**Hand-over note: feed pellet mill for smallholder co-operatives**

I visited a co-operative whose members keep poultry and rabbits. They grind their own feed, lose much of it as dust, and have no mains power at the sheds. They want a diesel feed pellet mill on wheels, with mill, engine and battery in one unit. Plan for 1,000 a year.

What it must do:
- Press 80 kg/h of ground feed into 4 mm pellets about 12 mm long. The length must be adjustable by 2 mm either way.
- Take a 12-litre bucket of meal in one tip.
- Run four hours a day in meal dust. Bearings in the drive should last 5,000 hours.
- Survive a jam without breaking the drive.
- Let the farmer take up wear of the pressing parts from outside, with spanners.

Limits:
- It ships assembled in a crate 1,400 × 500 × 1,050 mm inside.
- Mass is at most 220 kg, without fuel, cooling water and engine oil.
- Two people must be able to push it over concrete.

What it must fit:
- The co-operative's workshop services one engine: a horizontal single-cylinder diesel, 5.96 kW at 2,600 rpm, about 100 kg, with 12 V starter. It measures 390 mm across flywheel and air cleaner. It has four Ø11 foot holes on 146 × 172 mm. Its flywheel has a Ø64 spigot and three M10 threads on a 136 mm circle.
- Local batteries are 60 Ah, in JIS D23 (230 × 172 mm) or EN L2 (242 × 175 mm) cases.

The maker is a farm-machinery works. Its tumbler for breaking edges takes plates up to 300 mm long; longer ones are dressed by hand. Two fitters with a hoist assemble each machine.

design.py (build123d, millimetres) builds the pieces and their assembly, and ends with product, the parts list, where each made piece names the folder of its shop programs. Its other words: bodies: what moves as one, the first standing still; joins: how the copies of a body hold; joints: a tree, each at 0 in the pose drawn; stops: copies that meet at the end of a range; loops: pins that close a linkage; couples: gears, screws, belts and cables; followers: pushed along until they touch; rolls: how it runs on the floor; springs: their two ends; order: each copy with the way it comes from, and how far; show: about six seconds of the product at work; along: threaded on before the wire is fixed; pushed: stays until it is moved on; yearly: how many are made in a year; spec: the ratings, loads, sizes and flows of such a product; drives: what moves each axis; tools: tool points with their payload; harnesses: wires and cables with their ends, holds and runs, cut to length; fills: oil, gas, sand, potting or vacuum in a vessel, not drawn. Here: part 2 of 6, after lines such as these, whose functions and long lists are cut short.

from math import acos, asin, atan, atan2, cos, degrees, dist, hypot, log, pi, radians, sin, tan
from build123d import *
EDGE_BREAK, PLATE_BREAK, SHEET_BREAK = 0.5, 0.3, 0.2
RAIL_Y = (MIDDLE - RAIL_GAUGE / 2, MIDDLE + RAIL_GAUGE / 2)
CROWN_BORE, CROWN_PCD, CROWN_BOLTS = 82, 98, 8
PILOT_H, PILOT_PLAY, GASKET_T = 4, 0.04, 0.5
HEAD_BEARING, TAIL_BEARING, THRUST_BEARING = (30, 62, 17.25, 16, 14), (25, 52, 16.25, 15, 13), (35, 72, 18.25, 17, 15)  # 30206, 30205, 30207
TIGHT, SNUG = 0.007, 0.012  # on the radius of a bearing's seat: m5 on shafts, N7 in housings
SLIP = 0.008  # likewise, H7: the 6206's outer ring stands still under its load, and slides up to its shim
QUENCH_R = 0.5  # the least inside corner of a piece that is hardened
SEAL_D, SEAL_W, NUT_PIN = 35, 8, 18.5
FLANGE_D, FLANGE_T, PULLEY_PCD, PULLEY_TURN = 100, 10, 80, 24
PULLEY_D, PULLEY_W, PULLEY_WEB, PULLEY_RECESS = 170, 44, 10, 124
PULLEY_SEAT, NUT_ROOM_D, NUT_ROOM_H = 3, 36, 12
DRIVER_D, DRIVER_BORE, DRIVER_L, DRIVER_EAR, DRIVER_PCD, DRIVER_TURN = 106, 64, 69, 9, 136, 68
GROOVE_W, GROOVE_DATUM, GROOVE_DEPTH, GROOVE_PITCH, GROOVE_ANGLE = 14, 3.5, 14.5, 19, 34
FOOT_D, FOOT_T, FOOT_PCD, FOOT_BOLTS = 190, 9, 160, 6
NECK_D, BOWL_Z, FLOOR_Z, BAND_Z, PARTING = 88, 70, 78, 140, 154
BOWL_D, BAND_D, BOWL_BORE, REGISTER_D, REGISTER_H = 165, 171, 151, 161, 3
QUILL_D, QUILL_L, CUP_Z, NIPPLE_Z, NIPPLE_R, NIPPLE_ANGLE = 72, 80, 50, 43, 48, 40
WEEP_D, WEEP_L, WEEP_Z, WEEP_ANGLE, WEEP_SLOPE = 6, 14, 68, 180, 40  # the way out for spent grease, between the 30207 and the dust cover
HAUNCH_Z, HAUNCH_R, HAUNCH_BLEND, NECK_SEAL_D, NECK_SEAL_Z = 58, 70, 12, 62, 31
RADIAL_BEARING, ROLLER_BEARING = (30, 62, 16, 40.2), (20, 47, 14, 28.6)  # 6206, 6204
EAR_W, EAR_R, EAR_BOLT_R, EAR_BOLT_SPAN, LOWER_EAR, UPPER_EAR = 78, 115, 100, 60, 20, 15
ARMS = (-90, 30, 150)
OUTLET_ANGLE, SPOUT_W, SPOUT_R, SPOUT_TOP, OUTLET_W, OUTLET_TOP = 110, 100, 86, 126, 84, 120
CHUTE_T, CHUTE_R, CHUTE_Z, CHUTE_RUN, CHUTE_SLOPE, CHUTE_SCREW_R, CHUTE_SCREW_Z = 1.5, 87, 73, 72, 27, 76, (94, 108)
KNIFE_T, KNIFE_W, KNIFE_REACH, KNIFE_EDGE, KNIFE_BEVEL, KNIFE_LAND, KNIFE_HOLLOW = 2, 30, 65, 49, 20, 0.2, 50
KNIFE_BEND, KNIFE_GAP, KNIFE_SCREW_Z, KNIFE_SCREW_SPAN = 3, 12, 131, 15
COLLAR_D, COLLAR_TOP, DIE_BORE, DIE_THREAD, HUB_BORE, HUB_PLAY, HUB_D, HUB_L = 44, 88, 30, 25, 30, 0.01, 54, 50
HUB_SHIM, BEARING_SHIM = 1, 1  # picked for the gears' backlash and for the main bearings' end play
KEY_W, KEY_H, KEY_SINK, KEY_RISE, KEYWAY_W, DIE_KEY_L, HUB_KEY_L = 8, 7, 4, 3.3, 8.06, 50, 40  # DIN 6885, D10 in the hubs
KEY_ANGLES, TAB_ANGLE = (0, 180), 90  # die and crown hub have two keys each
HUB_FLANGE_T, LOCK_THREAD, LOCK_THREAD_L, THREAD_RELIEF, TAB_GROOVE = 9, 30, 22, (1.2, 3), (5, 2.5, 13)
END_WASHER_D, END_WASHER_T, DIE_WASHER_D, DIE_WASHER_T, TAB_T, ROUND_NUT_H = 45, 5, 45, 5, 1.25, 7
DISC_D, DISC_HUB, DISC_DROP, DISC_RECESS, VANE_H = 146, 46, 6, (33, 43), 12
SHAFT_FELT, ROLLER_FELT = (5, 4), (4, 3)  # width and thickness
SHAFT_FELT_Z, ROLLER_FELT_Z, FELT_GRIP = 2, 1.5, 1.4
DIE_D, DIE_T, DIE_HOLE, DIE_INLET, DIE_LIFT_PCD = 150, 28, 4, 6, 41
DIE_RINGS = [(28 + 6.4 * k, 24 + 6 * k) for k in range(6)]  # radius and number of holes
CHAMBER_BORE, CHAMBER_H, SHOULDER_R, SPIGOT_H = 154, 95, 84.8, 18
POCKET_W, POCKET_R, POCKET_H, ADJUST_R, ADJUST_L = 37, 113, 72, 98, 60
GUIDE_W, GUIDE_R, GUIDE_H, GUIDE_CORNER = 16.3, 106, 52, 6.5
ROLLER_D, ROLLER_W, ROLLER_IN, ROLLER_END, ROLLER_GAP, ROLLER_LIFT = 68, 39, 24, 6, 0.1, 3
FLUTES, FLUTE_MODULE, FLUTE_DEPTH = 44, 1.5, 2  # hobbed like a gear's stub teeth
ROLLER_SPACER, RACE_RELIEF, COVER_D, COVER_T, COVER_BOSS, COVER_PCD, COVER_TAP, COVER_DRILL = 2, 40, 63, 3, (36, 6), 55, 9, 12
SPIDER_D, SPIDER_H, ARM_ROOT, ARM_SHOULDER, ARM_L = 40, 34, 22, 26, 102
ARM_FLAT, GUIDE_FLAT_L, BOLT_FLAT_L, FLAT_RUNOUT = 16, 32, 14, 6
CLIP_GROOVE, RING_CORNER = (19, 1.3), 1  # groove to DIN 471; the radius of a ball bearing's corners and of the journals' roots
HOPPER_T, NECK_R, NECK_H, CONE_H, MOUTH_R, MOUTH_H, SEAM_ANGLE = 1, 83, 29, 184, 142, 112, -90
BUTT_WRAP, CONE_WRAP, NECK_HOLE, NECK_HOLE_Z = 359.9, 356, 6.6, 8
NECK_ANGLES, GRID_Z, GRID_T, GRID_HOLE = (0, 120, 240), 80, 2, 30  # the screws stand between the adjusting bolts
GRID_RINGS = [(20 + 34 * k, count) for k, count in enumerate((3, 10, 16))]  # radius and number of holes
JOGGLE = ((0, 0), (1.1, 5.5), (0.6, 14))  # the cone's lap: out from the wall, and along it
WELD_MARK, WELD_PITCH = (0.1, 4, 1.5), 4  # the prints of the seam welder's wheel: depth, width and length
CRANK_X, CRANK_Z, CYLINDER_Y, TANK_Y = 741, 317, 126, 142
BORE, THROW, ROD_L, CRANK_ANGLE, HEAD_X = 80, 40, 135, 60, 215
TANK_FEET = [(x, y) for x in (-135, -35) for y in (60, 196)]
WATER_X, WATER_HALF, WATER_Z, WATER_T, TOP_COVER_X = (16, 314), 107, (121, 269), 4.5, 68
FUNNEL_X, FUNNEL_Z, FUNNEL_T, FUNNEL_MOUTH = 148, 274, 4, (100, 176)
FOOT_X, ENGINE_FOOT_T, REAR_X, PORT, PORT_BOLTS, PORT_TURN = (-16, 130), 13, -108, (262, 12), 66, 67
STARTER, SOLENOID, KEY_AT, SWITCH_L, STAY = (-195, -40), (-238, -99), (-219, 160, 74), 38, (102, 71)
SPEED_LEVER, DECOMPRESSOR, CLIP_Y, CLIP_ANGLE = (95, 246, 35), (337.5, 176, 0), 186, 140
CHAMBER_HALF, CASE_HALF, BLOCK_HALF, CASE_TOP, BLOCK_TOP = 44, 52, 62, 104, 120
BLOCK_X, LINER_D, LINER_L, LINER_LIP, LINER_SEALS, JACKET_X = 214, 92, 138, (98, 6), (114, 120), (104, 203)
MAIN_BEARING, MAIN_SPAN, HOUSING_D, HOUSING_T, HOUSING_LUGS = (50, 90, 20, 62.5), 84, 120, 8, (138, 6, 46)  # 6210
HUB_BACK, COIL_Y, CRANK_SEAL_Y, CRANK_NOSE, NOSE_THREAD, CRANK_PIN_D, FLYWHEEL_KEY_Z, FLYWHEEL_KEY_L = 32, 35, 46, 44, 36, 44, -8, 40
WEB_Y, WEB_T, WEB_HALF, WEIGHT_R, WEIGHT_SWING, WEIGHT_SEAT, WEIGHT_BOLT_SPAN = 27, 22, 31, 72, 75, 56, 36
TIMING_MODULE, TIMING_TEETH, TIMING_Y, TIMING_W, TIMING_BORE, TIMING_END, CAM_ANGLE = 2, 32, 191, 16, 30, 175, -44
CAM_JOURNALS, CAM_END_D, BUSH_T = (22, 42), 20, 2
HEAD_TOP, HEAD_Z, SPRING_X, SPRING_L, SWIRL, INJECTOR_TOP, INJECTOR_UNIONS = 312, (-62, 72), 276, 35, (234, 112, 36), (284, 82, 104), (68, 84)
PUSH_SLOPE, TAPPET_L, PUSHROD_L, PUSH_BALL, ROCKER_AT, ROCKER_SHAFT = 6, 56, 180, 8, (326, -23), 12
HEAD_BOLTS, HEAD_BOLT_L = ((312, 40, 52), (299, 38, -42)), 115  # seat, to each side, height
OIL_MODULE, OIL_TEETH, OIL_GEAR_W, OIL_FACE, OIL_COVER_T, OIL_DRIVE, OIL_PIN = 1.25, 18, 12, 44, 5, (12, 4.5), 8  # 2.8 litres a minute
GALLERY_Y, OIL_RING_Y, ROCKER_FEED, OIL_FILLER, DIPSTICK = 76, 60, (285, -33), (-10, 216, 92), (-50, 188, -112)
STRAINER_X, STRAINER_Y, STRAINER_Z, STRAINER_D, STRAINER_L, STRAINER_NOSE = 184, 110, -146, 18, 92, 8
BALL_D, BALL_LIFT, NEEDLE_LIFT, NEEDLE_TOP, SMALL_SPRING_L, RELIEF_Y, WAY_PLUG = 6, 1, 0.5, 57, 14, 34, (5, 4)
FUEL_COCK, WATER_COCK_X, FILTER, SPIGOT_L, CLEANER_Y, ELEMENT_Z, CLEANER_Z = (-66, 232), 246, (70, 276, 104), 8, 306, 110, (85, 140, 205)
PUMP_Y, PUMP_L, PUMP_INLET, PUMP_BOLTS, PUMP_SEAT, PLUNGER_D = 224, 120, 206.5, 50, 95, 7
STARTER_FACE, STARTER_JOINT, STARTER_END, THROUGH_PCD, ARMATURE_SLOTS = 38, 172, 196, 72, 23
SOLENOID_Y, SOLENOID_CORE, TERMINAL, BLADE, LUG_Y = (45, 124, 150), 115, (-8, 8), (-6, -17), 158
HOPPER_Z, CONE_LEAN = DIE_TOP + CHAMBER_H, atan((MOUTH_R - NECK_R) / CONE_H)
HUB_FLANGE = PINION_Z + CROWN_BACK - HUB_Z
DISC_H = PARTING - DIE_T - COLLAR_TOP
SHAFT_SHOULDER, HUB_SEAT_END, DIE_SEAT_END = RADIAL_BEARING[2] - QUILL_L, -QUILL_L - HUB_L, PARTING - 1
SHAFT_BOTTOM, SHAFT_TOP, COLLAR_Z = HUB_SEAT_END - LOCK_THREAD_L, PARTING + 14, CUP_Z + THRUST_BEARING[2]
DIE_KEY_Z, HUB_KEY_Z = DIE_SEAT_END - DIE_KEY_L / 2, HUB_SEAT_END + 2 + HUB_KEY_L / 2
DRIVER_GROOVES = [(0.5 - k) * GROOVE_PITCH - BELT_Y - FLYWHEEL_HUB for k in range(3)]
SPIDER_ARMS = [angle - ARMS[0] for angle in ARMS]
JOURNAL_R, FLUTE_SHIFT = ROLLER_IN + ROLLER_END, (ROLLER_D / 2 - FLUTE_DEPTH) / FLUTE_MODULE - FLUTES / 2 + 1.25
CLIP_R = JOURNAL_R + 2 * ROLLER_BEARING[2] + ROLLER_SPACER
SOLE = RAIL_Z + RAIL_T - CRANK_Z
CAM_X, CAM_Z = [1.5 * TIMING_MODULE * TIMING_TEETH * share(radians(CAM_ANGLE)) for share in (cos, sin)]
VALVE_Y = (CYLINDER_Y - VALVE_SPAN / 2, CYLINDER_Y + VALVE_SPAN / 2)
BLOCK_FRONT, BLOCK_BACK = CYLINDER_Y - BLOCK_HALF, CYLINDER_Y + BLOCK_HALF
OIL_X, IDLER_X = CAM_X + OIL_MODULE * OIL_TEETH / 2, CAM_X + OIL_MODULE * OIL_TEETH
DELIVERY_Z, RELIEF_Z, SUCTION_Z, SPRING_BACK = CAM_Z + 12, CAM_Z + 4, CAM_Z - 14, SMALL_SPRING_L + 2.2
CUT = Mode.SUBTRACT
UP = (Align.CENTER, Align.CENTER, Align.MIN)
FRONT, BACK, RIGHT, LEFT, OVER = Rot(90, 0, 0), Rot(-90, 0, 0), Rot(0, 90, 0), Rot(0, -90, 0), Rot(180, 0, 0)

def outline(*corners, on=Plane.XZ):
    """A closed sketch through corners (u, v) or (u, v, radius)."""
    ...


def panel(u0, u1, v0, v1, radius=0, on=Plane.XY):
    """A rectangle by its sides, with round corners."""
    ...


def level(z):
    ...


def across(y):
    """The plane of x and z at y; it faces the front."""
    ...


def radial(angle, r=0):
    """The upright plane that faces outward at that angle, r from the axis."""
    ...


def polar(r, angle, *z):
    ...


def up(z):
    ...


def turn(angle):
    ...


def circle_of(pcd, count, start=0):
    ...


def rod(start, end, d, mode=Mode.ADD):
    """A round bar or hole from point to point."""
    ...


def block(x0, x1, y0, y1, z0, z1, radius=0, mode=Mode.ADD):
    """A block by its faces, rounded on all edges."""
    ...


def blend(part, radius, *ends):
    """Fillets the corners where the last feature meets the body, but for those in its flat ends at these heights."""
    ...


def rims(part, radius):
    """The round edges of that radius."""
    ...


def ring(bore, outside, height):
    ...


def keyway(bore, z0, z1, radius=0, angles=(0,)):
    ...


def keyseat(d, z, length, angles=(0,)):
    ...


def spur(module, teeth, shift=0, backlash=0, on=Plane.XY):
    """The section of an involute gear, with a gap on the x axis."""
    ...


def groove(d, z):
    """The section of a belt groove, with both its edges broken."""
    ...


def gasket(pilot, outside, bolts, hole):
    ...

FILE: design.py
def make_mill_pulley():
    r, half, recess = PULLEY_D / 2, PULLEY_W / 2, PULLEY_RECESS / 2
    with BuildPart() as part:
        revolve(outline((0, NUT_ROOM_H), (NUT_ROOM_D / 2, NUT_ROOM_H), (NUT_ROOM_D / 2, 0), (FLANGE_D / 2, 0), (FLANGE_D / 2, -PULLEY_SEAT), (recess - 1, -PULLEY_SEAT, 3),
                        (recess, -half), (r, -half, 1), (r, half, 1), (recess, half), (recess - 4, PULLEY_WEB, 5), (22, PULLEY_WEB, 3), (20, 19, 3), (0, 19)), Axis.Z)
        chamfer(rims(part, recess), EDGE_BREAK)
        for z in (-GROOVE_PITCH / 2, GROOVE_PITCH / 2):
            revolve(groove(PULLEY_D, z), Axis.Z, mode=CUT)
        with Locations(*circle_of(PULLEY_PCD, 4, PULLEY_TURN)):
            Hole(9 / 2)
    return part.part


def driver_flange(z0, z1):
    """The engine pulley's three ears, with draft toward the face that bears on the flywheel."""
    def section(z):
        lean = (DRIVER_EAR - z) * tan(radians(2))
        with BuildSketch(level(z)) as flange:
            Circle(DRIVER_D / 2 + 5 - lean)
            with PolarLocations(DRIVER_PCD / 4, 3):
                SlotCenterToCenter(DRIVER_PCD / 2, 26 - 2 * lean)
            fillet([v for v in flange.vertices() if abs(hypot(v.X, v.Y) - DRIVER_D / 2 - 5) < 1], 10 + lean)
        return flange.sketch

    with BuildPart() as part:
        loft([section(z0), section(z1)])
    return part.part


def make_engine_pulley():
    with BuildPart() as part:
        add(driver_flange(0, DRIVER_EAR))
        revolve(outline((0, 0), (DRIVER_D / 2, 0), (DRIVER_D / 2, DRIVER_L, 1), (0, DRIVER_L)), Axis.Z)
        for z in DRIVER_GROOVES:
            revolve(groove(DRIVER_D, z), Axis.Z, mode=CUT)
        Hole(DRIVER_BORE / 2)  # sits on the flywheel's spigot
        chamfer(rims(part, DRIVER_BORE / 2), EDGE_BREAK)
        with Locations(*circle_of(DRIVER_PCD, 3)):
            Hole(11 / 2)
    return part.part


def make_crown_hub():
    boss, pilot, top = HUB_D / 2, CROWN_BORE / 2 - 0.02, HUB_FLANGE + HUB_FLANGE_T
    with BuildPart() as part:
        revolve(outline((HUB_BORE / 2, 0), (boss - 2, 0), (boss, HUB_FLANGE - 6), (pilot - 1, HUB_FLANGE - 6), (pilot, HUB_FLANGE - 5), (pilot, HUB_FLANGE),
                        (58, HUB_FLANGE), (58, top), (boss, top, 4), (boss - 1, HUB_L), (HUB_BORE / 2 + 0.5, HUB_L), (HUB_BORE / 2, HUB_L - 0.5)), Axis.Z)
        keyway(HUB_BORE, 0, HUB_L, angles=KEY_ANGLES)
        with Locations(*circle_of(CROWN_PCD, CROWN_BOLTS)):
            Hole(8.5 / 2)
    return part.part


def make_end_washer():
    return ring(LOCK_THREAD + 0.5, END_WASHER_D, END_WASHER_T)


# Pelleting head

def make_main_shaft():
    bottom, top, collar, (relief, relief_l) = SHAFT_BOTTOM, SHAFT_TOP, COLLAR_Z, THREAD_RELIEF
    hub, lower, upper, die = HUB_BORE / 2 - HUB_PLAY, RADIAL_BEARING[0] / 2 + TIGHT, THRUST_BEARING[0] / 2 + TIGHT, DIE_BORE / 2 - 0.02
    lock, shank, thread = LOCK_THREAD / 2, THRUST_BEARING[0] / 2 - 0.1, DIE_THREAD / 2
    with BuildPart() as part:
        # From below: M30 x 1.5, the seats of hub and 6206 with no step or groove between them, the 6206's filleted shoulder,
        # the seal's land and the 30207 seat, collar, die seat, M25 x 1.5
        revolve(outline((0, bottom), (lock - 1, bottom), (lock, bottom + 1), (lock, HUB_SEAT_END - relief_l), (lock - relief, HUB_SEAT_END - relief_l),
                        (lock - relief, HUB_SEAT_END), (hub - 0.5, HUB_SEAT_END), (hub, HUB_SEAT_END + 0.5), (hub, -QUILL_L - 1), (lower, -QUILL_L),
                        (lower, SHAFT_SHOULDER, RING_CORNER), (shank, SHAFT_SHOULDER), (shank, NECK_SEAL_Z - 5), (upper, NECK_SEAL_Z - 2), (upper, collar), (COLLAR_D / 2, collar),
                        (COLLAR_D / 2, COLLAR_TOP - 1), (COLLAR_D / 2 - 0.5, COLLAR_TOP), (die, COLLAR_TOP), (die, DIE_SEAT_END - 1), (die - 1, DIE_SEAT_END),
                        (thread - relief, DIE_SEAT_END), (thread - relief, DIE_SEAT_END + relief_l), (thread, DIE_SEAT_END + relief_l), (thread, top - 1), (thread - 1, top), (0, top)), Axis.Z)
        keyseat(DIE_BORE, DIE_KEY_Z, DIE_KEY_L + KEY_W, KEY_ANGLES)  # these run out at the seat's end, for square-ended keys
        keyseat(HUB_BORE, HUB_KEY_Z, HUB_KEY_L, KEY_ANGLES)  # these end inside the hub, well short of the bearing
        # Groove for the tab of the MB5 lock washer
        width, depth, length = TAB_GROOVE
        with BuildSketch(radial(TAB_ANGLE, thread - depth)):
            with Locations((0, top)):
                SlotOverall(2 * length, width, rotation=90)
        extrude(amount=KEY_H, mode=CUT)
    return part.part


def ear(z, height):
    """One of the three ears by which the housings are bolted together."""
    with BuildPart() as part:
        extrude(panel(60, EAR_R, -EAR_W / 2, EAR_W / 2, 6, level(z)), height, taper=1)
        fillet(part.edges().group_by(Axis.Z)[-1 if height > 0 else 0], 0.6 if height > 0 else 1.5)
    return part.part


EAR_BOLTS = [Rot(0, 0, angle) * Pos(EAR_BOLT_R, side * EAR_BOLT_SPAN / 2) for angle in ARMS for side in (-1, 1)]
OUTLET = Rot(0, 0, OUTLET_ANGLE)
CHUTE_SCREWS = [OUTLET * Pos(CHUTE_SCREW_R, side * SPOUT_W / 2, z) * Rot(-90 * side, 0, 0) for side in (-1, 1) for z in CHUTE_SCREW_Z]
KNIFE_SCREWS = [OUTLET * Pos(SPOUT_R, side * KNIFE_SCREW_SPAN / 2, KNIFE_SCREW_Z) * Rot(0, 90, 0) for side in (-1, 1)]
NECK_NIPPLE = Rot(0, 0, NIPPLE_ANGLE) * Pos(NIPPLE_R, 0, NIPPLE_Z) * Rot(0, 90, 0)
NECK_WEEP = Rot(0, 0, WEEP_ANGLE) * Pos(THRUST_BEARING[1] / 2, 0, WEEP_Z) * Rot(0, 90 + WEEP_SLOPE, 0) * up(WEEP_L)


def lower_body():
    """The lower housing's outside, as cast: foot, neck, a bowl whose floor thickens toward the neck, and three ears."""
    neck, bowl, band = NECK_D / 2, BOWL_D / 2, BAND_D / 2
    with BuildPart() as rib:
        extrude(outline((-70, 3), (70, 3), (neck + 7, 20, 15), (neck + 7, FLOOR_Z), (-neck - 7, FLOOR_Z), (-neck - 7, 20, 15), on=Plane.YZ), 3, both=True)
        fillet([e for e in rib.edges().filter_by(Plane.YZ) if 4 < e.center().Z < BOWL_Z], 2)
    with BuildPart() as part:
        revolve(outline((0, 0), (FOOT_D / 2, 0), (FOOT_D / 2, FOOT_T, 1.5), (neck + 0.5, FOOT_T, 5), (neck - 0.5, HAUNCH_Z, HAUNCH_BLEND), (HAUNCH_R, BOWL_Z, HAUNCH_BLEND),
                        (bowl - 0.5, BOWL_Z, 5), (bowl + 0.7, BAND_Z, 4), (band - 0.3, BAND_Z + 2.5, 2), (band, PARTING), (0, PARTING)), Axis.Z)
        with Locations(*[Rot(0, 0, angle) for angle in ARMS]):
            add(ear(PARTING, -LOWER_EAR))
        blend(part, 3, PARTING)
        # A rib up the neck, front and back
        add(rib.part)
        blend(part, 2)
        # Boss for the grease nipple
        rod(polar(30, NIPPLE_ANGLE, NIPPLE_Z), polar(NIPPLE_R, NIPPLE_ANGLE, NIPPLE_Z), 16)
        blend(part, 3)
        # Outlet spout with the pad for the knife
        side = [(SPOUT_W / 2, BOWL_Z - 3, 4), (SPOUT_W / 2, SPOUT_TOP, 4), (KNIFE_W / 2 + 2, SPOUT_TOP, 4), (KNIFE_W / 2 + 2, PARTING - 5, 4)]
        extrude(outline(*side, *[(-u, *rest) for u, *rest in side[::-1]], on=radial(OUTLET_ANGLE, SPOUT_R)), -30)
        blend(part, 2)
    return part.part


def outlet(past=0):
    """The cored way from the bowl into the chute."""
    with BuildPart() as part:
        extrude(panel(-OUTLET_W / 2, OUTLET_W / 2, FLOOR_Z, OUTLET_TOP, 4, radial(OUTLET_ANGLE, SPOUT_R + past)), -36 - past)
        fillet(part.faces().sort_by_distance((0, 0, FLOOR_Z + 10))[0].edges(), 3)
    return part.part


def make_lower_housing():
    quill, register = QUILL_D / 2 - 0.03, REGISTER_D / 2 - PILOT_PLAY
    cup, lower, shoulder = THRUST_BEARING[1] / 2 - SNUG, RADIAL_BEARING[1] / 2 + SLIP, SHAFT_SHOULDER + BEARING_SHIM
    with BuildPart() as part:
        add(lower_body())
        chamfer(part.faces().sort_by(Axis.Z)[-1].edges(), EDGE_BREAK)
        revolve(outline((0, -QUILL_L), (quill - 1, -QUILL_L), (quill, 2 - QUILL_L), (quill, 0), (0, 0)), Axis.Z)
        revolve(outline((0, PARTING), (register, PARTING), (register, PARTING + REGISTER_H - 1), (register - 1, PARTING + REGISTER_H), (0, PARTING + REGISTER_H)), Axis.Z)
        add(outlet(), mode=CUT)
        # Bowl, 30207 seat 72 N7, the seal's seat 62 H8, cored neck, 6206 seat 62 H7; grease enters over the seal and can only rise through the 30207
        revolve(outline((0, -QUILL_L), (lower + 0.5, -QUILL_L), (lower, 1 - QUILL_L), (lower, shoulder), (lower - 4, shoulder), (lower - 4, NECK_SEAL_Z),
                        (NECK_SEAL_D / 2, NECK_SEAL_Z), (NECK_SEAL_D / 2, CUP_Z - 1.5), (NECK_SEAL_D / 2 + 0.5, CUP_Z), (cup, CUP_Z), (cup, FLOOR_Z - 1), (cup + 0.5, FLOOR_Z), (BOWL_BORE / 2, FLOOR_Z, 3),
                        (BOWL_BORE / 2, PARTING + REGISTER_H), (0, PARTING + REGISTER_H)), Axis.Z, mode=CUT)
        with Locations(*[Pos(0, 0, FOOT_T) * place for place in circle_of(FOOT_PCD, FOOT_BOLTS)]):
            Hole(9 / 2, FOOT_T)
        with Locations(*[Pos(0, 0, PARTING) * place for place in EAR_BOLTS]):
            Hole(9 / 2, LOWER_EAR)
        with Locations(*CHUTE_SCREWS, *KNIFE_SCREWS, NECK_NIPPLE):
            Hole(6 / 2, 18)  # M6
        # Grease that has passed the bearing leaves under the bowl, clear of the feed
        with Locations(NECK_WEEP):
            Hole(WEEP_D / 2, WEEP_L + WEEP_D)
    return part.part


def make_housing_gasket():
    return gasket(QUILL_D, FOOT_D - 4, circle_of(FOOT_PCD, FOOT_BOLTS), 9)


def upper_body():
    """The upper housing's outside, as cast: a drum with three ears, and a pocket on each."""
    with BuildPart() as pocket:
        extrude(panel(62, POCKET_R, -POCKET_W / 2, POCKET_W / 2, 9), POCKET_H, taper=1)
        fillet(pocket.edges().group_by(Axis.Z)[-1], 7)
    with BuildPart() as part:
        revolve(outline((0, 0), (BAND_D / 2 + 1, 0), (SHOULDER_R, CHAMBER_H), (0, CHAMBER_H)), Axis.Z)
        with Locations(*[Rot(0, 0, angle) for angle in ARMS]):
            add(pocket.part)
        blend(part, 3, 0)
        with Locations(*[Rot(0, 0, angle) for angle in ARMS]):
            add(ear(0, UPPER_EAR))
        blend(part, 2, 0)
    return part.part


def make_upper_housing():
    spigot, bore, top = NECK_R - 0.3, CHAMBER_BORE / 2, CHAMBER_H + SPIGOT_H
    with BuildPart() as guide:
        extrude(panel(60, GUIDE_R, -GUIDE_W / 2, GUIDE_W / 2, GUIDE_CORNER), GUIDE_H)
        rod((ADJUST_R, 0, GUIDE_H), (ADJUST_R, 0, POCKET_H), 10)  # M10
    with BuildPart() as part:
        add(upper_body())
        chamfer([*part.faces().sort_by(Axis.Z)[0].edges(), *rims(part, SHOULDER_R)], EDGE_BREAK)
        revolve(outline((0, CHAMBER_H), (spigot, CHAMBER_H), (spigot, top - 2), (spigot - 1, top), (0, top)), Axis.Z)
        revolve(outline((0, 0), (REGISTER_D / 2, 0), (REGISTER_D / 2, REGISTER_H + 0.5), (bore, REGISTER_H + 0.5), (bore, top - 6), (bore + 2.5, top), (0, top)), Axis.Z, mode=CUT)
        chamfer(part.faces().sort_by(Axis.Z)[-1].edges(), EDGE_BREAK)
        # The guides for the spider's arms
        with Locations(*[Rot(0, 0, angle) for angle in ARMS]):
            add(guide.part, mode=CUT)
        with Locations(*[Pos(0, 0, UPPER_EAR) * place for place in EAR_BOLTS]):
            Hole(9 / 2, UPPER_EAR)
        # The hopper's screws
        for angle in NECK_ANGLES:
            rod((0, 0, CHAMBER_H + NECK_HOLE_Z), polar(NECK_R, angle, CHAMBER_H + NECK_HOLE_Z), 6, CUT)  # M6
    return part.part


def make_dust_cover():
    press, hole, (width, thickness) = THRUST_BEARING[1] / 2 + 0.025, COLLAR_D / 2 + 0.5, SHAFT_FELT
    with BuildPart() as part:
        revolve(outline((press - 4, -7), (press - 0.5, -7), (press, -6), (press, 0), (41, 0), (41, 2), (32, 8), (hole, 8), (hole, 0), (press - 4, 0)), Axis.Z)
        rod((0, 0, SHAFT_FELT_Z), (0, 0, SHAFT_FELT_Z + thickness), COLLAR_D + 2 * width, CUT)
    return part.part


def felt_ring(shaft, width, thickness):
    """Cut a little small, so that it hugs its shaft."""
    return ring(shaft - FELT_GRIP, shaft + 2 * width, thickness)


def make_shaft_felt():
    return felt_ring(COLLAR_D, *SHAFT_FELT)


def disc_body():
    """The throwing disc's upper side, as cast: a hat that sheds the pellets, and four vanes."""
    with BuildPart() as part:
        revolve(outline((0, -DISC_DROP), (DISC_D / 2, -DISC_DROP), (DISC_D / 2, -1), (45, -1, 8), (DISC_HUB / 2 + 1, 15, 5), (DISC_HUB / 2, DISC_H), (0, DISC_H)), Axis.Z)
        with BuildSketch(level(-2)):
            with PolarLocations(DISC_D / 2 - 12.5, 4, 45):
                SlotOverall(20, 6)
        extrude(amount=VANE_H, taper=3)
        blend(part, 2)
    return part.part


def make_throwing_disc():
    with BuildPart() as part:
        add(disc_body())
        revolve(outline((0, 0), (DISC_RECESS[0], 0, 4), (DISC_RECESS[1], -DISC_DROP), (0, -DISC_DROP)), Axis.Z, mode=CUT)  # laps the dust cover
        Hole(DIE_BORE / 2)
        chamfer(part.edges(Select.LAST).filter_by(GeomType.CIRCLE), 1)
        keyway(DIE_BORE, 0, DISC_H, angles=KEY_ANGLES)
    return part.part


def make_die():  # reversible: the holes are countersunk from both faces
    r, bore = DIE_D / 2, DIE_BORE / 2
    lead = (DIE_INLET - DIE_HOLE) / 2 / tan(radians(30))
    with BuildPart() as hole:
        revolve(outline((0, 0), (DIE_INLET / 2, 0), (DIE_HOLE / 2, lead), (DIE_HOLE / 2, DIE_T - lead), (DIE_INLET / 2, DIE_T), (0, DIE_T)), Axis.Z)
    with BuildPart() as part:
        revolve(outline((bore, 0), (r, 0), (r, DIE_T), (bore, DIE_T)), Axis.Z)
        chamfer(part.edges().filter_by(GeomType.CIRCLE), 0.5)
        keyway(DIE_BORE, 0, DIE_T, QUENCH_R, KEY_ANGLES)
        with Locations(*circle_of(DIE_LIFT_PCD, 2, 90)):
            Hole(6 / 2)  # M6, for lifting
        with Locations(*[place for radius, count in DIE_RINGS for place in circle_of(2 * radius, count, 180 / count)]):
            add(hole.part, mode=CUT)
    return part.part


def make_die_washer():  # it spreads the nut's force past the die's bore and keyways
    return ring(DIE_THREAD + 0.2, DIE_WASHER_D, DIE_WASHER_T)


def make_knife():  # its slots set the pellets' length
    t, half, reach = KNIFE_T, KNIFE_W / 2, KNIFE_REACH
    screw = KNIFE_SCREW_Z - (PARTING - DIE_T - KNIFE_GAP - t)
    with BuildPart() as part:
        extrude(outline((-reach, 0), (t, 0, KNIFE_BEND + t), (t, screw + 11), (0, screw + 11), (0, t, KNIFE_BEND), (-reach, t)), half, both=True)
        with BuildSketch(Plane.YZ):
            with Locations((-KNIFE_SCREW_SPAN / 2, screw + 0.5), (KNIFE_SCREW_SPAN / 2, screw + 0.5)):
                SlotCenterToCenter(5, 6.6, rotation=90)
        extrude(amount=t, mode=CUT)
        # Its end is hollowed round the disc's hub, so that the edge reaches the innermost ring of holes
        rod((-SPOUT_R, 0, 0), (-SPOUT_R, 0, t), KNIFE_HOLLOW, CUT)
        # The edge that meets the strands, bevelled from below
        extrude(outline((half, t - KNIFE_LAND), (half, 0), (half - (t - KNIFE_LAND) / tan(radians(KNIFE_BEVEL)), 0), on=Plane.YZ.offset(-reach)), KNIFE_EDGE, mode=CUT)
    return part.part


def make_chute():
    """A channel whose cheeks reach back over the spout; the origin is the floor's upper edge."""
    t, half, slope = CHUTE_T, SPOUT_W / 2, radians(CHUTE_SLOPE)
    floor = Plane(origin=(0, 0, 0), x_dir=(0, 1, 0), z_dir=(cos(slope), 0, -sin(slope)))
    length = CHUTE_RUN / cos(slope)

    def place(along, above):
        return along * cos(slope) + above * sin(slope), above * cos(slope) - along * sin(slope)

    with BuildPart() as part:
        extrude(outline((-half - t, 90), (-half - t, -t, 2 * t), (half + t, -t, 2 * t), (half + t, 90), (half, 90), (half, 0, t), (-half, 0, t), (-half, 90), on=floor),
                100, both=True)
        extrude(outline(place(0, -t - 1), place(length, -t - 1), place(length, 6), (CHUTE_RUN + 2, 44, 44), (-18, 44, 4), place(-23, 3), place(0, 3)),
                half + t, both=True, mode=Mode.INTERSECT)
        for z in CHUTE_SCREW_Z:
            rod((CHUTE_SCREW_R - CHUTE_R, -SPOUT_W, z - CHUTE_Z), (CHUTE_SCREW_R - CHUTE_R, SPOUT_W, z - CHUTE_Z), 6.6, CUT)
    return part.part


def spider_body():
    """The spider's hub and the roots of its arms, as forged."""
    r, half = SPIDER_D / 2, SPIDER_H / 2
    end = r - half * tan(radians(6))
    with BuildPart() as part:
        revolve(outline((0, -half), (end, -half, 1.5), (r, 0, 40), (end, half, 1.5), (0, half)), Axis.Z)
        for angle in SPIDER_ARMS:
            rod(polar(10, angle, 0), polar(ARM_ROOT, angle, 0), ARM_SHOULDER + 2)
            blend(part, 1.5)
    return part.part


def spider_arm():
    journal, felt, flat = ROLLER_BEARING[0] / 2 - TIGHT, ARM_SHOULDER / 2, ARM_FLAT / 2  # g6: the inner rings stand still under their load
    groove, end = CLIP_GROOVE[0] / 2, ROLLER_BEARING[0] / 2 - 0.1
    with BuildPart() as part:
        revolve(outline((0, ARM_ROOT), (felt, ARM_ROOT), (felt, JOURNAL_R - 0.5), (felt - 0.5, JOURNAL_R), (journal, JOURNAL_R, RING_CORNER), (journal, CLIP_R), (groove, CLIP_R),
                        (groove, CLIP_R + CLIP_GROOVE[1]), (end, CLIP_R + CLIP_GROOVE[1]), (end, ARM_L - 4), (end - 4, ARM_L), (0, ARM_L)), Axis.Z)
        # Two flats slide in the housing; the adjusting bolt bears on the third
        for side in (-1, 1):
            extrude(panel(side * flat, side * (flat + 20), ARM_L - GUIDE_FLAT_L, ARM_L + 20, FLAT_RUNOUT, Plane.YZ), felt, both=True, mode=CUT)
        extrude(panel(-felt, -flat, -felt, felt, on=level(ARM_L)), -BOLT_FLAT_L, mode=CUT)
    return part.part


def make_spider():
    arm = spider_arm()
    with BuildPart() as part:
        add(spider_body())
        with Locations(*[Rot(0, 0, angle) * Rot(0, 90, 0) for angle in SPIDER_ARMS]):
            add(arm)
    return part.part


COVER_SCREWS = circle_of(COVER_PCD, 4, 45)


def make_roller():
    r, seat, hole, (width, thickness) = ROLLER_D / 2, ROLLER_BEARING[1] / 2 - SNUG, ARM_SHOULDER / 2 + 0.5, ROLLER_FELT
    with BuildPart() as part:
        revolve(outline((hole, 0), (r - 1, 0), (r, 1), (r, ROLLER_W - 1), (r - 1, ROLLER_W), (seat + 0.5, ROLLER_W), (seat, ROLLER_W - 1), (seat, ROLLER_END, 0.6),
                        (RACE_RELIEF / 2, ROLLER_END), (RACE_RELIEF / 2 - 0.5, ROLLER_END - 0.5), (hole, ROLLER_END - 0.5)), Axis.Z)
        revolve(panel(hole - 1, ARM_SHOULDER / 2 + width, ROLLER_FELT_Z, ROLLER_FELT_Z + thickness, QUENCH_R, Plane.XZ), Axis.Z, mode=CUT)
        extrude(spur(FLUTE_MODULE, FLUTES, FLUTE_SHIFT), ROLLER_W, mode=Mode.INTERSECT)
        with Locations(*[Pos(0, 0, ROLLER_W) * place for place in COVER_SCREWS]):
            CounterBoreHole(3.3 / 2, 4 / 2, COVER_TAP, COVER_DRILL)  # M4
            with Locations(up(-COVER_DRILL) * OVER):
                Cone(3.3 / 2, 0, 0.6, align=UP, mode=CUT)  # the drill's point
    return part.part


def make_roller_cover():  # the felt in its boss keeps the meal from the sealed bearing
    hole, spigot, depth, relief = ROLLER_BEARING[0] / 2 + 0.4, ROLLER_BEARING[1] / 2 - 0.05, ROLLER_IN + ROLLER_W - CLIP_R, RACE_RELIEF / 2
    (boss, height), (width, thickness) = COVER_BOSS, ROLLER_FELT
    with BuildPart() as part:
        revolve(outline((hole, 0), (relief, 0), (relief, -depth), (spigot - 0.5, -depth), (spigot, 0.5 - depth), (spigot, 0), (COVER_D / 2, 0),
                        (COVER_D / 2, COVER_T), (boss / 2, COVER_T), (boss / 2 - 1, height), (hole, height)), Axis.Z)
        rod((0, 0, ROLLER_FELT_Z), (0, 0, ROLLER_FELT_Z + thickness), ROLLER_BEARING[0] + 2 * width, CUT)
        with Locations(*COVER_SCREWS):
            Hole(4.5 / 2)
    return part.part


def make_cover_felt():
    return felt_ring(ROLLER_BEARING[0], *ROLLER_FELT)


def make_roller_spacer():
    return ring(RACE_RELIEF, ROLLER_BEARING[1] - 0.3, ROLLER_SPACER)


def make_roller_felt():
    return felt_ring(ARM_SHOULDER, *ROLLER_FELT)


# Hopper

def make_hopper_collar():
    with BuildPart() as part:
        revolve(panel(NECK_R, NECK_R + HOPPER_T, 0, NECK_H, on=Plane.XZ), Axis.Z, BUTT_WRAP)  # rolled, and butt-welded at the back
        chamfer(part.edges().filter_by(GeomType.CIRCLE).group_by(Axis.Z)[0], SHEET_BREAK)
        for angle in NECK_ANGLES:
            rod((0, 0, NECK_HOLE_Z), polar(2 * NECK_R, angle - SEAM_ANGLE - 180, NECK_HOLE_Z), NECK_HOLE, CUT)
    return part.part


def make_hopper_cone():
    t, lean = HOPPER_T, CONE_LEAN
    out, down = t * cos(lean), t * sin(lean)
    seam = Plane(origin=(NECK_R, 0, down), x_dir=(cos(lean), 0, -sin(lean)), z_dir=(sin(lean), 0, cos(lean)))
    slant = (CONE_H - down) / cos(lean)
    top, (_, (u0, v0), (u1, v1)) = NECK_R + slant * sin(lean), JOGGLE
    with BuildPart() as part:
        revolve(outline((NECK_R, down), (NECK_R + out, 0), (top + out, CONE_H - down), (top, CONE_H)), Axis((0, 0, 0), (0, 0, -1)), CONE_WRAP)
        # The corners that no weld covers are broken
        chamfer(rims(part, NECK_R) + rims(part, top + out), SHEET_BREAK)
        for face, inward in ((0, 1), (t, -1)):
            corner = [(face + inward * u, v) for u, v in ((-t, -t), (t + SHEET_BREAK, -t), (-t, t + SHEET_BREAK))]
            extrude(turn(-CONE_WRAP) * outline(*corner, on=seam.offset(-1)), slant + 2, mode=CUT)
        # One edge is joggled over the other and seam-welded
        extrude(outline((t / 2, -t / 2), *JOGGLE, *[(u + t, v) for u, v in JOGGLE[::-1]], on=seam.offset(1)), slant - 2)
        chamfer([part.edges().sort_by_distance(seam.from_local_coords((u, v1, slant / 2)))[0] for u in (u1, u1 + t)], SHEET_BREAK)
        with Locations(*[seam.location * Pos((u0 + u1) / 2 + t, (v0 + v1) / 2, z) * turn(degrees(atan2(u0 - u1, v1 - v0))) for z in range(WELD_PITCH, int(slant) - 2, WELD_PITCH)]):
            Box(2 * WELD_MARK[0], *WELD_MARK[1:], mode=CUT)
    return part.part


def make_hopper_grid():  # it keeps hands from the rollers; its lower edge meets the cone
    with BuildPart() as part:
        Cylinder(NECK_R + (GRID_Z - HOPPER_T * sin(CONE_LEAN)) * tan(CONE_LEAN), GRID_T, align=UP)
        with Locations(*[place for radius, count in GRID_RINGS for place in circle_of(2 * radius, count)]):
            Hole(GRID_HOLE / 2)
    return part.part


def band_line():
    """The middle of the band's sheet: a lip that lies on the cone, a standing fold, the wall and a rolled rim."""
    t, wall = HOPPER_T, MOUTH_R + HOPPER_T / 2
    with BuildLine() as middle:
        lip = Line((wall - 2, t / 2), (wall + 4.5, t / 2))
        fold = JernArc(lip @ 1, lip % 1, t, 180)
        back = Line(fold @ 1, (wall + 3, (fold @ 1).Y))
        neck = JernArc(back @ 1, back % 1, 3, -90)
        side = Line(neck @ 1, (wall, MOUTH_H - 3))
        JernArc(side @ 1, side % 1, 2.5, -270)
    return middle.wire()


def make_hopper_band():
    with BuildPart() as part:
        with BuildSketch(Plane.XZ):
            make_face(band_line().offset_2d(HOPPER_T / 2).edges())
        revolve(axis=Axis.Z)
    return part.part


# The engine, which is bought complete

def push_line(y, along):
    """A point of a tappet's and pushrod's axis, so far from the camshaft."""
    x, z = polar(along, PUSH_SLOPE)
    return CAM_X + x, y, CAM_Z + z


def pair(x, z, span, angle):
    return [(x + u, z + v) for u, v in (polar(span / 2, angle), polar(span / 2, angle + 180))]


STARTER_BOLTS, SIDES = pair(*STARTER, 108, 110), (-1, 1)

INJECTOR_SIDE = Vector(0, 0, 1).cross(Vector(INJECTOR_TOP) - Vector(SWIRL)).normalized()
INJECTOR = Plane(SWIRL, INJECTOR_SIDE, Vector(INJECTOR_TOP) - Vector(SWIRL))

# Name: thread, length, the way its head faces, and where the heads bear
SCREWS = {
    "Bearing bolt": (8, 20, FRONT, [(lug.position.X, BLOCK_FRONT - HOUSING_T, lug.position.Y) for lug in circle_of(*HOUSING_LUGS)]),
    "Oil pump screw": (6, 35, FRONT, [(CAM_X + u, OIL_FACE - OIL_COVER_T, CAM_Z + v) for u, v in ((-11, -17), (-11, 17), (42, 0))]),
    "Rear cover screw": (6, 10, LEFT, [(REAR_X - 3, CYLINDER_Y + side * 40, z) for side in SIDES for z in (-80, -25, 28)]),
    "Regulator screw": (6, 25, LEFT, [(REAR_X - 17, CYLINDER_Y + side * 22, 41) for side in SIDES]),
    "Holder screw": (6, 10, BACK, [(-80, CYLINDER_Y + CASE_HALF + 3, -111)]),
    "Gear cover bolt": (8, 70, BACK, [(x, SPEED_LEVER[1], z) for x, z in ((-45, 35), (-43, -48), (1, -98), (138, -112), (166, -16), (146, 66), (15, 66))]),
    "Pump bolt": (8, 20, RIGHT, [(TIMING_END + 8, PUMP_Y, CAM_Z + side * PUMP_BOLTS / 2) for side in SIDES]),
    "Filter screw": (6, 10, Pos(), [(FILTER[0] + side * 11, 228, 80) for side in SIDES]),
    "Head bolt": (12, HEAD_BOLT_L, RIGHT, [(seat, CYLINDER_Y + side * out, z) for seat, out, z in HEAD_BOLTS for side in SIDES]),
    "Rocker screw": (6, 16, RIGHT, [(HEAD_TOP + 6, CYLINDER_Y, -42)]),
    "Exhaust bolt": (8, 16, FRONT, [(x, BLOCK_FRONT - 6, z) for x, z in pair(*PORT, PORT_BOLTS, PORT_TURN)]),
    "Inlet bolt": (8, 16, BACK, [(x, BLOCK_BACK + 6, z) for x, z in pair(*PORT, PORT_BOLTS, PORT_TURN)]),
    "Water hopper bolt": (8, 20, Pos(), [(x, CYLINDER_Y + side * 48, WATER_Z[0] + WATER_T) for x in (58, 202) for side in SIDES]),
    "Funnel bolt": (6, 12, Pos(), [(FUNNEL_X + u * 68, TANK_Y + v * 44, FUNNEL_Z + FUNNEL_T) for u in SIDES for v in SIDES]),
    "Bearer bolt": (8, 12, Pos(), [(-50, CYLINDER_Y + side * 28, CASE_TOP + 4) for side in SIDES]),
    "Tank bolt": (8, 10, OVER, [(x, y, CASE_TOP) for x, y in TANK_FEET]),
    "Bracket bolt": (10, 55, FRONT, [(-88, STARTER_FACE - 8, z) for z in (55, -95)]),
    "Starter bolt": (10, 35, FRONT, [(x, STARTER_FACE - 8, z) for x, z in STARTER_BOLTS]),
    "Through bolt": (4, 110, BACK, [(x, STARTER_END, z) for x, z in pair(*STARTER, THROUGH_PCD, 45)]),
    "Solenoid screw": (4, 10, FRONT, [(SOLENOID[0] + u, SOLENOID_Y[0], SOLENOID[1] + v) for u, v in (polar(20, angle) for angle in (150, 250, 340))]),
    "Stay bolt": (8, 120, LEFT, [(KEY_AT[0] - 2, *STAY)]),
}


def seats(name):
    return [Pos(at) * SCREWS[name][2] for at in SCREWS[name][3]]


def screw_holes(*names, clear=0):
    """The tapped holes for these screws, or with clear their through holes."""
    add([Solid.make_cylinder((SCREWS[name][0] + clear) / 2, SCREWS[name][1] + 1.5, Plane(seat * OVER)) for name in names for seat in seats(name)], mode=CUT)


def bosses(name, d, start, end, mode=Mode.ADD):
    """A boss round each of these screws, between two depths under its head."""
    add([Solid.make_cylinder(d / 2, end - start, Plane(seat * OVER * up(start))) for seat in seats(name)], mode=mode)


def drilling(d, *points):
    """Drilled ways from point to point; each is a size under the last, and runs a little past it."""
    for k, (start, end) in enumerate(zip(points, points[1:])):
        rod(start, Vector(end) + (Vector(end) - Vector(start)).normalized() * d * 0.6, d - 0.2 * k, CUT)


def oval(on, span, d, ear, angle):
    """The outline of a flange for two bolts."""
    lean = acos((d - ear) / span)
    corners = ((d / 2 / cos(lean), ear / 2), (d / 2 / sin(lean), d / 2)) * 2
    return outline(*[(*polar(r, angle + 90 * k), radius) for k, (r, radius) in enumerate(corners)], on=on)


def port_flange(y):
    return oval(across(y).shift_origin((PORT[0], y, PORT[1])), PORT_BOLTS, 48, 18, PORT_TURN)


def coil(wire, outside, turns, length):
    """A spring's coils along z, with their ends ground flat."""
    with BuildPart() as part:
        with BuildLine():
            path = Helix(length / turns, length, (outside - wire) / 2)
        with BuildSketch(Plane(origin=path @ 0, z_dir=path % 0)):
            Circle(wire / 2)
        sweep(is_frenet=True)
        block(-outside, outside, -outside, outside, 0.01, length - 0.01, mode=Mode.INTERSECT)
    return part.part


def make_relief_spring():  # 1.4 N/mm, 17 long when free: 4.2 N hold the ball shut to 3 bar
    return coil(0.5, 5, 5, SMALL_SPRING_L)


def make_small_spring():  # 4.7 N/mm, 17 long when free: 14 N, for the brushes and for 10 bar at the delivery valve
    return coil(0.7, 5.4, 5, SMALL_SPRING_L)


def make_injector_spring():  # 51 N/mm, 16.6 long when free: 134 N hold the needle shut to 130 bar
    return coil(1.6, 7.6, 6, SMALL_SPRING_L)


def make_ball(d):
    with BuildPart() as part:
        Sphere(d / 2)
    return part.part


# Engine: crankcase and covers

def through_the_joint():
    """The holes that block, gasket and head share: pushrods, water, oil and bolts."""
    for side, y in zip(SIDES, VALVE_Y):
        rod(push_line(y, 30), push_line(y, 260), 12, CUT)
        rod((180, CYLINDER_Y + side * 16, 60), (HEAD_X + 10, CYLINDER_Y + side * 16, 60), 10, CUT)
    rod((200, CYLINDER_Y, -53), (HEAD_X + 12, CYLINDER_Y, -53), 5, CUT)
    drilling(3.4, (OIL_X, GALLERY_Y, DELIVERY_Z), (ROCKER_FEED[0], GALLERY_Y, DELIVERY_Z))
    screw_holes("Head bolt")


def timing_case(y, inset=0):
    with BuildSketch(across(y)) as sketch:
        add(outline((-54, -55, 35), (-54, 75, 35), (TIMING_END, 75, 25), (TIMING_END, -100, 20), (110, -141, 35), (30, -141, 35), on=Plane.XY))
        if inset:
            offset(amount=-inset)
    return sketch.sketch


def water_mouth(z):
    return panel(78, 190, CYLINDER_Y - 46, CYLINDER_Y + 46, 12, level(z))


def rear_opening(x):
    return panel(CYLINDER_Y - 32, CYLINDER_Y + 32, -70, 20, 10, Plane.YZ.offset(x))


def gallery(r, y):
    """A point on the way from the oil pump toward the crankshaft, r from its axis."""
    x, z = polar(r, degrees(atan2(DELIVERY_Z, OIL_X)))
    return x, y, z


def strainer_axis(x):
    """The strainer is drawn out under the cylinder head, clear of the flywheel."""
    return x, STRAINER_Y, STRAINER_Z


# The oilways that are drilled from outside and then plugged, from mouth to end
HOUSING_WAYS = [(gallery(52, BLOCK_FRONT + MAIN_BEARING[2]), gallery(52, OIL_RING_Y - 2.5)), (gallery(HOUSING_D / 2 + 6, OIL_RING_Y), gallery(0, OIL_RING_Y))]
HEAD_WAYS = [((ROCKER_FEED[0], GALLERY_Y - 6, DELIVERY_Z), (ROCKER_FEED[0], CYLINDER_Y + 3, DELIVERY_Z)),
             ((ROCKER_FEED[0], CYLINDER_Y, HEAD_Z[0]), (ROCKER_FEED[0], CYLINDER_Y, ROCKER_FEED[1] + 3))]
CRANK_WAY = ((THROW + 12, 0, -CYLINDER_Y - 36), (8, 0, -OIL_RING_Y))
SUCTION_PLUGS = [Pos(OIL_X, GALLERY_Y, SOLE + 1) * OVER, Pos(OIL_X, BLOCK_FRONT, STRAINER_Z) * FRONT]


def plug_seat(mouth, end):
    return Plane(mouth, z_dir=Vector(mouth) - Vector(end)).location


def plugged_ways(*ways):
    for k, (mouth, end) in enumerate(ways):
        rod(mouth, end, 4 - 0.4 * k, CUT)
        add(Solid.make_cylinder(WAY_PLUG[0] / 2, 2 * WAY_PLUG[1], Plane(plug_seat(mouth, end) * up(-WAY_PLUG[1]))), mode=CUT)  # M5


def make_crankcase():
    y, deck, dip, nose = CYLINDER_Y, SOLE + ENGINE_FOOT_T, Vector(0, -1, -1), STRAINER_X - STRAINER_L
    with BuildPart() as water:
        rod((JACKET_X[0], y, 0), (JACKET_X[1], y, 0), BORE + 30)
        block(JACKET_X[0] + 1, 188, y - 35, y + 35, 0, 60)
        extrude(water_mouth(BLOCK_TOP), 57 - BLOCK_TOP)
        for tunnel in VALVE_Y:
            rod(push_line(tunnel, 20), push_line(tunnel, 150), 22, CUT)
        bosses("Head bolt", 24, 0, HEAD_BOLT_L + 9, CUT)
        bosses("Gear cover bolt", 16, 0, 75, CUT)
    with BuildPart() as part:
        extrude(outline((REAR_X, -150, 20), (REAR_X, 82, 12), (-86, CASE_TOP, 15), (70, CASE_TOP), (70, -60), (190, -60), (176, SOLE, 8), (-40, SOLE, 20), on=across(y)), CASE_HALF, both=True)
        fillet(part.edges().filter_by(Plane.XZ), 5)
        block(45, BLOCK_X, BLOCK_FRONT, BLOCK_BACK, -74, BLOCK_TOP, 4)
        extrude(timing_case(BLOCK_BACK), 16)
        extrude(panel(FOOT_X[0] - 12, FOOT_X[1] + 12, RAIL_Y[0] - 18, RAIL_Y[1] + 18, 12, level(SOLE)), ENGINE_FOOT_T)
        for x in (FOOT_X[0] + 22, FOOT_X[1] - 22):
            extrude(outline((RAIL_Y[0] - 16, deck), (RAIL_Y[1] + 12, deck), (y + CASE_HALF - 1, deck + 13), (y - CASE_HALF + 1, deck + 50), on=Plane.YZ.offset(x)), 4, both=True)
        # Pads for the bearing housing, the oil pump, its suction way and strainer, and the dipstick
        rod((0, BLOCK_FRONT, 0), (0, y, 0), HOUSING_LUGS[0] + 20)
        extrude(oil_pump_outline(BLOCK_FRONT), -12)
        rod((OIL_X, GALLERY_Y, STRAINER_Z), (OIL_X, GALLERY_Y, SUCTION_Z), 18)
        rod((OIL_X, BLOCK_FRONT, STRAINER_Z), strainer_axis(OIL_X), 24)
        rod(strainer_axis(STRAINER_X), strainer_axis(nose), 36)
        rod(DIPSTICK, Vector(DIPSTICK) + dip * 20, 18)
        # Crank chamber and sump
        extrude(outline((-100, -145, 20), (-100, 78, 12), (-82, 96, 12), (66, 96, 8), (66, -80), (175, -80, 8), (168, SOLE + 10, 8), (-38, SOLE + 10, 8), on=across(y)), CHAMBER_HALF, both=True, mode=CUT)
        rod((0, y - CHAMBER_HALF, 0), (0, y + CHAMBER_HALF, 0), 2 * WEIGHT_SWING, CUT)
        extrude(rear_opening(REAR_X), 10, mode=CUT)
        bosses("Bracket bolt", 20, 50, 61)
        block(OIL_X - 10, nose + STRAINER_NOSE, GALLERY_Y, STRAINER_Y + 15, SOLE + 4, STRAINER_Z + 15, 4)  # the socket for the strainer's nose
        # Seats of bearing housing and main bearing; of the camshaft's bushes; of the liner, with its water jacket; of the tappets
        rod((0, BLOCK_FRONT, 0), (0, y, 0), HOUSING_D, CUT)
        rod((0, y, 0), (0, BLOCK_BACK, 0), MAIN_BEARING[1], CUT)
        revolve(panel(MAIN_BEARING[1] / 2 - 4, MAIN_BEARING[1] / 2 + 3, BLOCK_BACK, TIMING_Y - 0.5), Axis.Y)
        for start, end, d in ((BLOCK_FRONT, y, CAM_JOURNALS[0] + 2 * BUSH_T), (y - CHAMBER_HALF, y + CHAMBER_HALF, 58), (y, BLOCK_BACK, CAM_JOURNALS[1] + 2 * BUSH_T)):
            rod((CAM_X, start, CAM_Z), (CAM_X, end, CAM_Z), d, CUT)
        rod((50, y, 0), (BLOCK_X, y, 0), LINER_D, CUT)
        rod((BLOCK_X - LINER_LIP[1], y, 0), (BLOCK_X, y, 0), LINER_LIP[0], CUT)
        add(water.part, mode=CUT)
        for tunnel in VALVE_Y:
            rod(push_line(tunnel, 20), push_line(tunnel, 82), 14.1, CUT)
            rod(push_line(tunnel, 91), Vector(push_line(tunnel, 91)) - (0, 0, 25), 6, CUT)  # drains the rockers' oil
        through_the_joint()
        # Oil goes from the strainer to the pump, from there to the bearing housing, and back from the timing case
        for x, d in ((nose + STRAINER_NOSE + 1, 22), (nose - 2, STRAINER_D + 0.2), (OIL_X - 5, 12)):
            rod(strainer_axis(STRAINER_X), strainer_axis(x), d, CUT)
        rod((OIL_X, BLOCK_FRONT, STRAINER_Z), strainer_axis(OIL_X), 6.8, CUT)
        with Locations(*SUCTION_PLUGS):
            Hole(8 / 2, 8)  # M8
        drilling(6, (OIL_X, GALLERY_Y, SOLE), (OIL_X, GALLERY_Y, SUCTION_Z), (OIL_X, BLOCK_FRONT, SUCTION_Z))
        drilling(5, (OIL_X, BLOCK_FRONT, DELIVERY_Z), (OIL_X, GALLERY_Y, DELIVERY_Z), gallery(HOUSING_D / 2, GALLERY_Y))
        for x, z in ((70, -128), (10, 60)):
            rod((x - 20, y, z), (x - 20, BLOCK_BACK, z), 12, CUT)
        rod(DIPSTICK, Vector(DIPSTICK) + dip * 24, 10, CUT)
        screw_holes("Bearing bolt", "Oil pump screw", "Rear cover screw", "Regulator screw", "Holder screw", "Gear cover bolt", "Water hopper bolt", "Bearer bolt", "Bracket bolt", "Stay bolt")
        with Locations(*[(x, side, deck) for x in FOOT_X for side in RAIL_Y]):
            Hole(11 / 2, ENGINE_FOOT_T)
    return part.part


def make_bearing_housing():  # from outside: seats of charging coil and seal, the ring that passes oil into the crankshaft, the bearing's seat
    face, end, shaft, seat = BLOCK_FRONT - HOUSING_T, BLOCK_FRONT + MAIN_BEARING[2], MAIN_BEARING[0] / 2 + 0.06, MAIN_BEARING[1] / 2
    with BuildPart() as part:
        revolve(outline((44, COIL_Y), (48, COIL_Y), (49, face, 3), (HOUSING_D / 2 + 6, face), (HOUSING_D / 2 + 6, BLOCK_FRONT), (HOUSING_D / 2, BLOCK_FRONT), (HOUSING_D / 2, end),
                        (seat, end), (seat, BLOCK_FRONT), (seat - 5, BLOCK_FRONT), (seat - 5, BLOCK_FRONT - 0.5), (shaft, BLOCK_FRONT - 0.5), (shaft, CRANK_SEAL_Y + SEAL_W),
                        (34, CRANK_SEAL_Y + SEAL_W), (34, CRANK_SEAL_Y), (44, CRANK_SEAL_Y), on=Plane.XY), Axis.Y)
        bosses("Bearing bolt", 18, 0, HOUSING_T)
        screw_holes("Bearing bolt", clear=1)
        rod((0, OIL_RING_Y - 2, 0), (0, OIL_RING_Y + 2, 0), MAIN_BEARING[0] + 6, CUT)
        rod(gallery(HOUSING_D / 2 + 1, GALLERY_Y), gallery(seat + 4, GALLERY_Y), 3.5, CUT)
        plugged_ways(*HOUSING_WAYS)
        rod((0, CRANK_SEAL_Y + SEAL_W, -31), (0, BLOCK_FRONT, -31), 3, CUT)  # drains the seal
    return part.part


def make_charging_coil():  # six wound poles
    with BuildPart() as part:
        add(ring(82, 88, CRANK_SEAL_Y - COIL_Y))
        with PolarLocations(36.8, 6):
            with Locations((0, 0, (CRANK_SEAL_Y - COIL_Y) / 2)):
                Box(10.4, 12, 6)
                Box(6, 20, 10)
    return part.part


def make_magnet_ring():
    return ring(MAIN_BEARING[0], 62, 10)


def rear_plate(x, thickness):
    extrude(panel(CYLINDER_Y - 48, CYLINDER_Y + 48, -90, 64, 12, Plane.YZ.offset(x)), -thickness)
    screw_holes("Rear cover screw", "Regulator screw", clear=0.6)


def make_rear_gasket():
    with BuildPart() as part:
        rear_plate(REAR_X, GASKET_T)
        extrude(rear_opening(REAR_X), -GASKET_T, mode=CUT)
    return part.part


def make_rear_cover():
    y, face = CYLINDER_Y, Plane.YZ.offset(REAR_X - 3)
    with BuildPart() as part:
        rear_plate(REAR_X - GASKET_T, 3 - GASKET_T)
        extrude(panel(y - 33, y + 33, -71, 21, 11, face), -6, taper=30)
        extrude(rear_opening(REAR_X), -6.5, taper=30, mode=CUT)
        extrude(panel(y - 36, y + 36, 54, 60, 2.5, face), -3)
    return part.part


def make_regulator():
    with BuildPart() as part:
        block(REAR_X - 17, REAR_X - 3, CYLINDER_Y - 28, CYLINDER_Y + 28, 27, 51, 1.5)
        for z in (30, 36, 42, 48):
            block(REAR_X - 23, REAR_X - 16, CYLINDER_Y - 15, CYLINDER_Y + 15, z - 1, z + 1)
        screw_holes("Regulator screw", clear=0.6)
    return part.part


def make_fuse_holder():  # 15 A blade fuse
    wall = CYLINDER_Y + CASE_HALF
    with BuildPart() as part:
        block(-98, -62, wall, wall + 12, -104, -76, 2)
        extrude(panel(-87, -73, -118, -96, 5, across(wall)), -3)
        screw_holes("Holder screw", clear=0.6)
    return part.part


def make_timing_gasket():
    with BuildPart() as part:
        extrude(timing_case(BLOCK_BACK), -GASKET_T)
        extrude(timing_case(BLOCK_BACK, 5), -GASKET_T, mode=CUT)
        bosses("Gear cover bolt", 16, SPEED_LEVER[1] - BLOCK_BACK - GASKET_T, SPEED_LEVER[1] - BLOCK_BACK)
        screw_holes("Gear cover bolt", clear=1)
    return part.part


def pump_flange(x):
    return oval(Plane.YZ.offset(x).shift_origin((x, PUMP_Y, CAM_Z)), PUMP_BOLTS, 40, 18, 90)
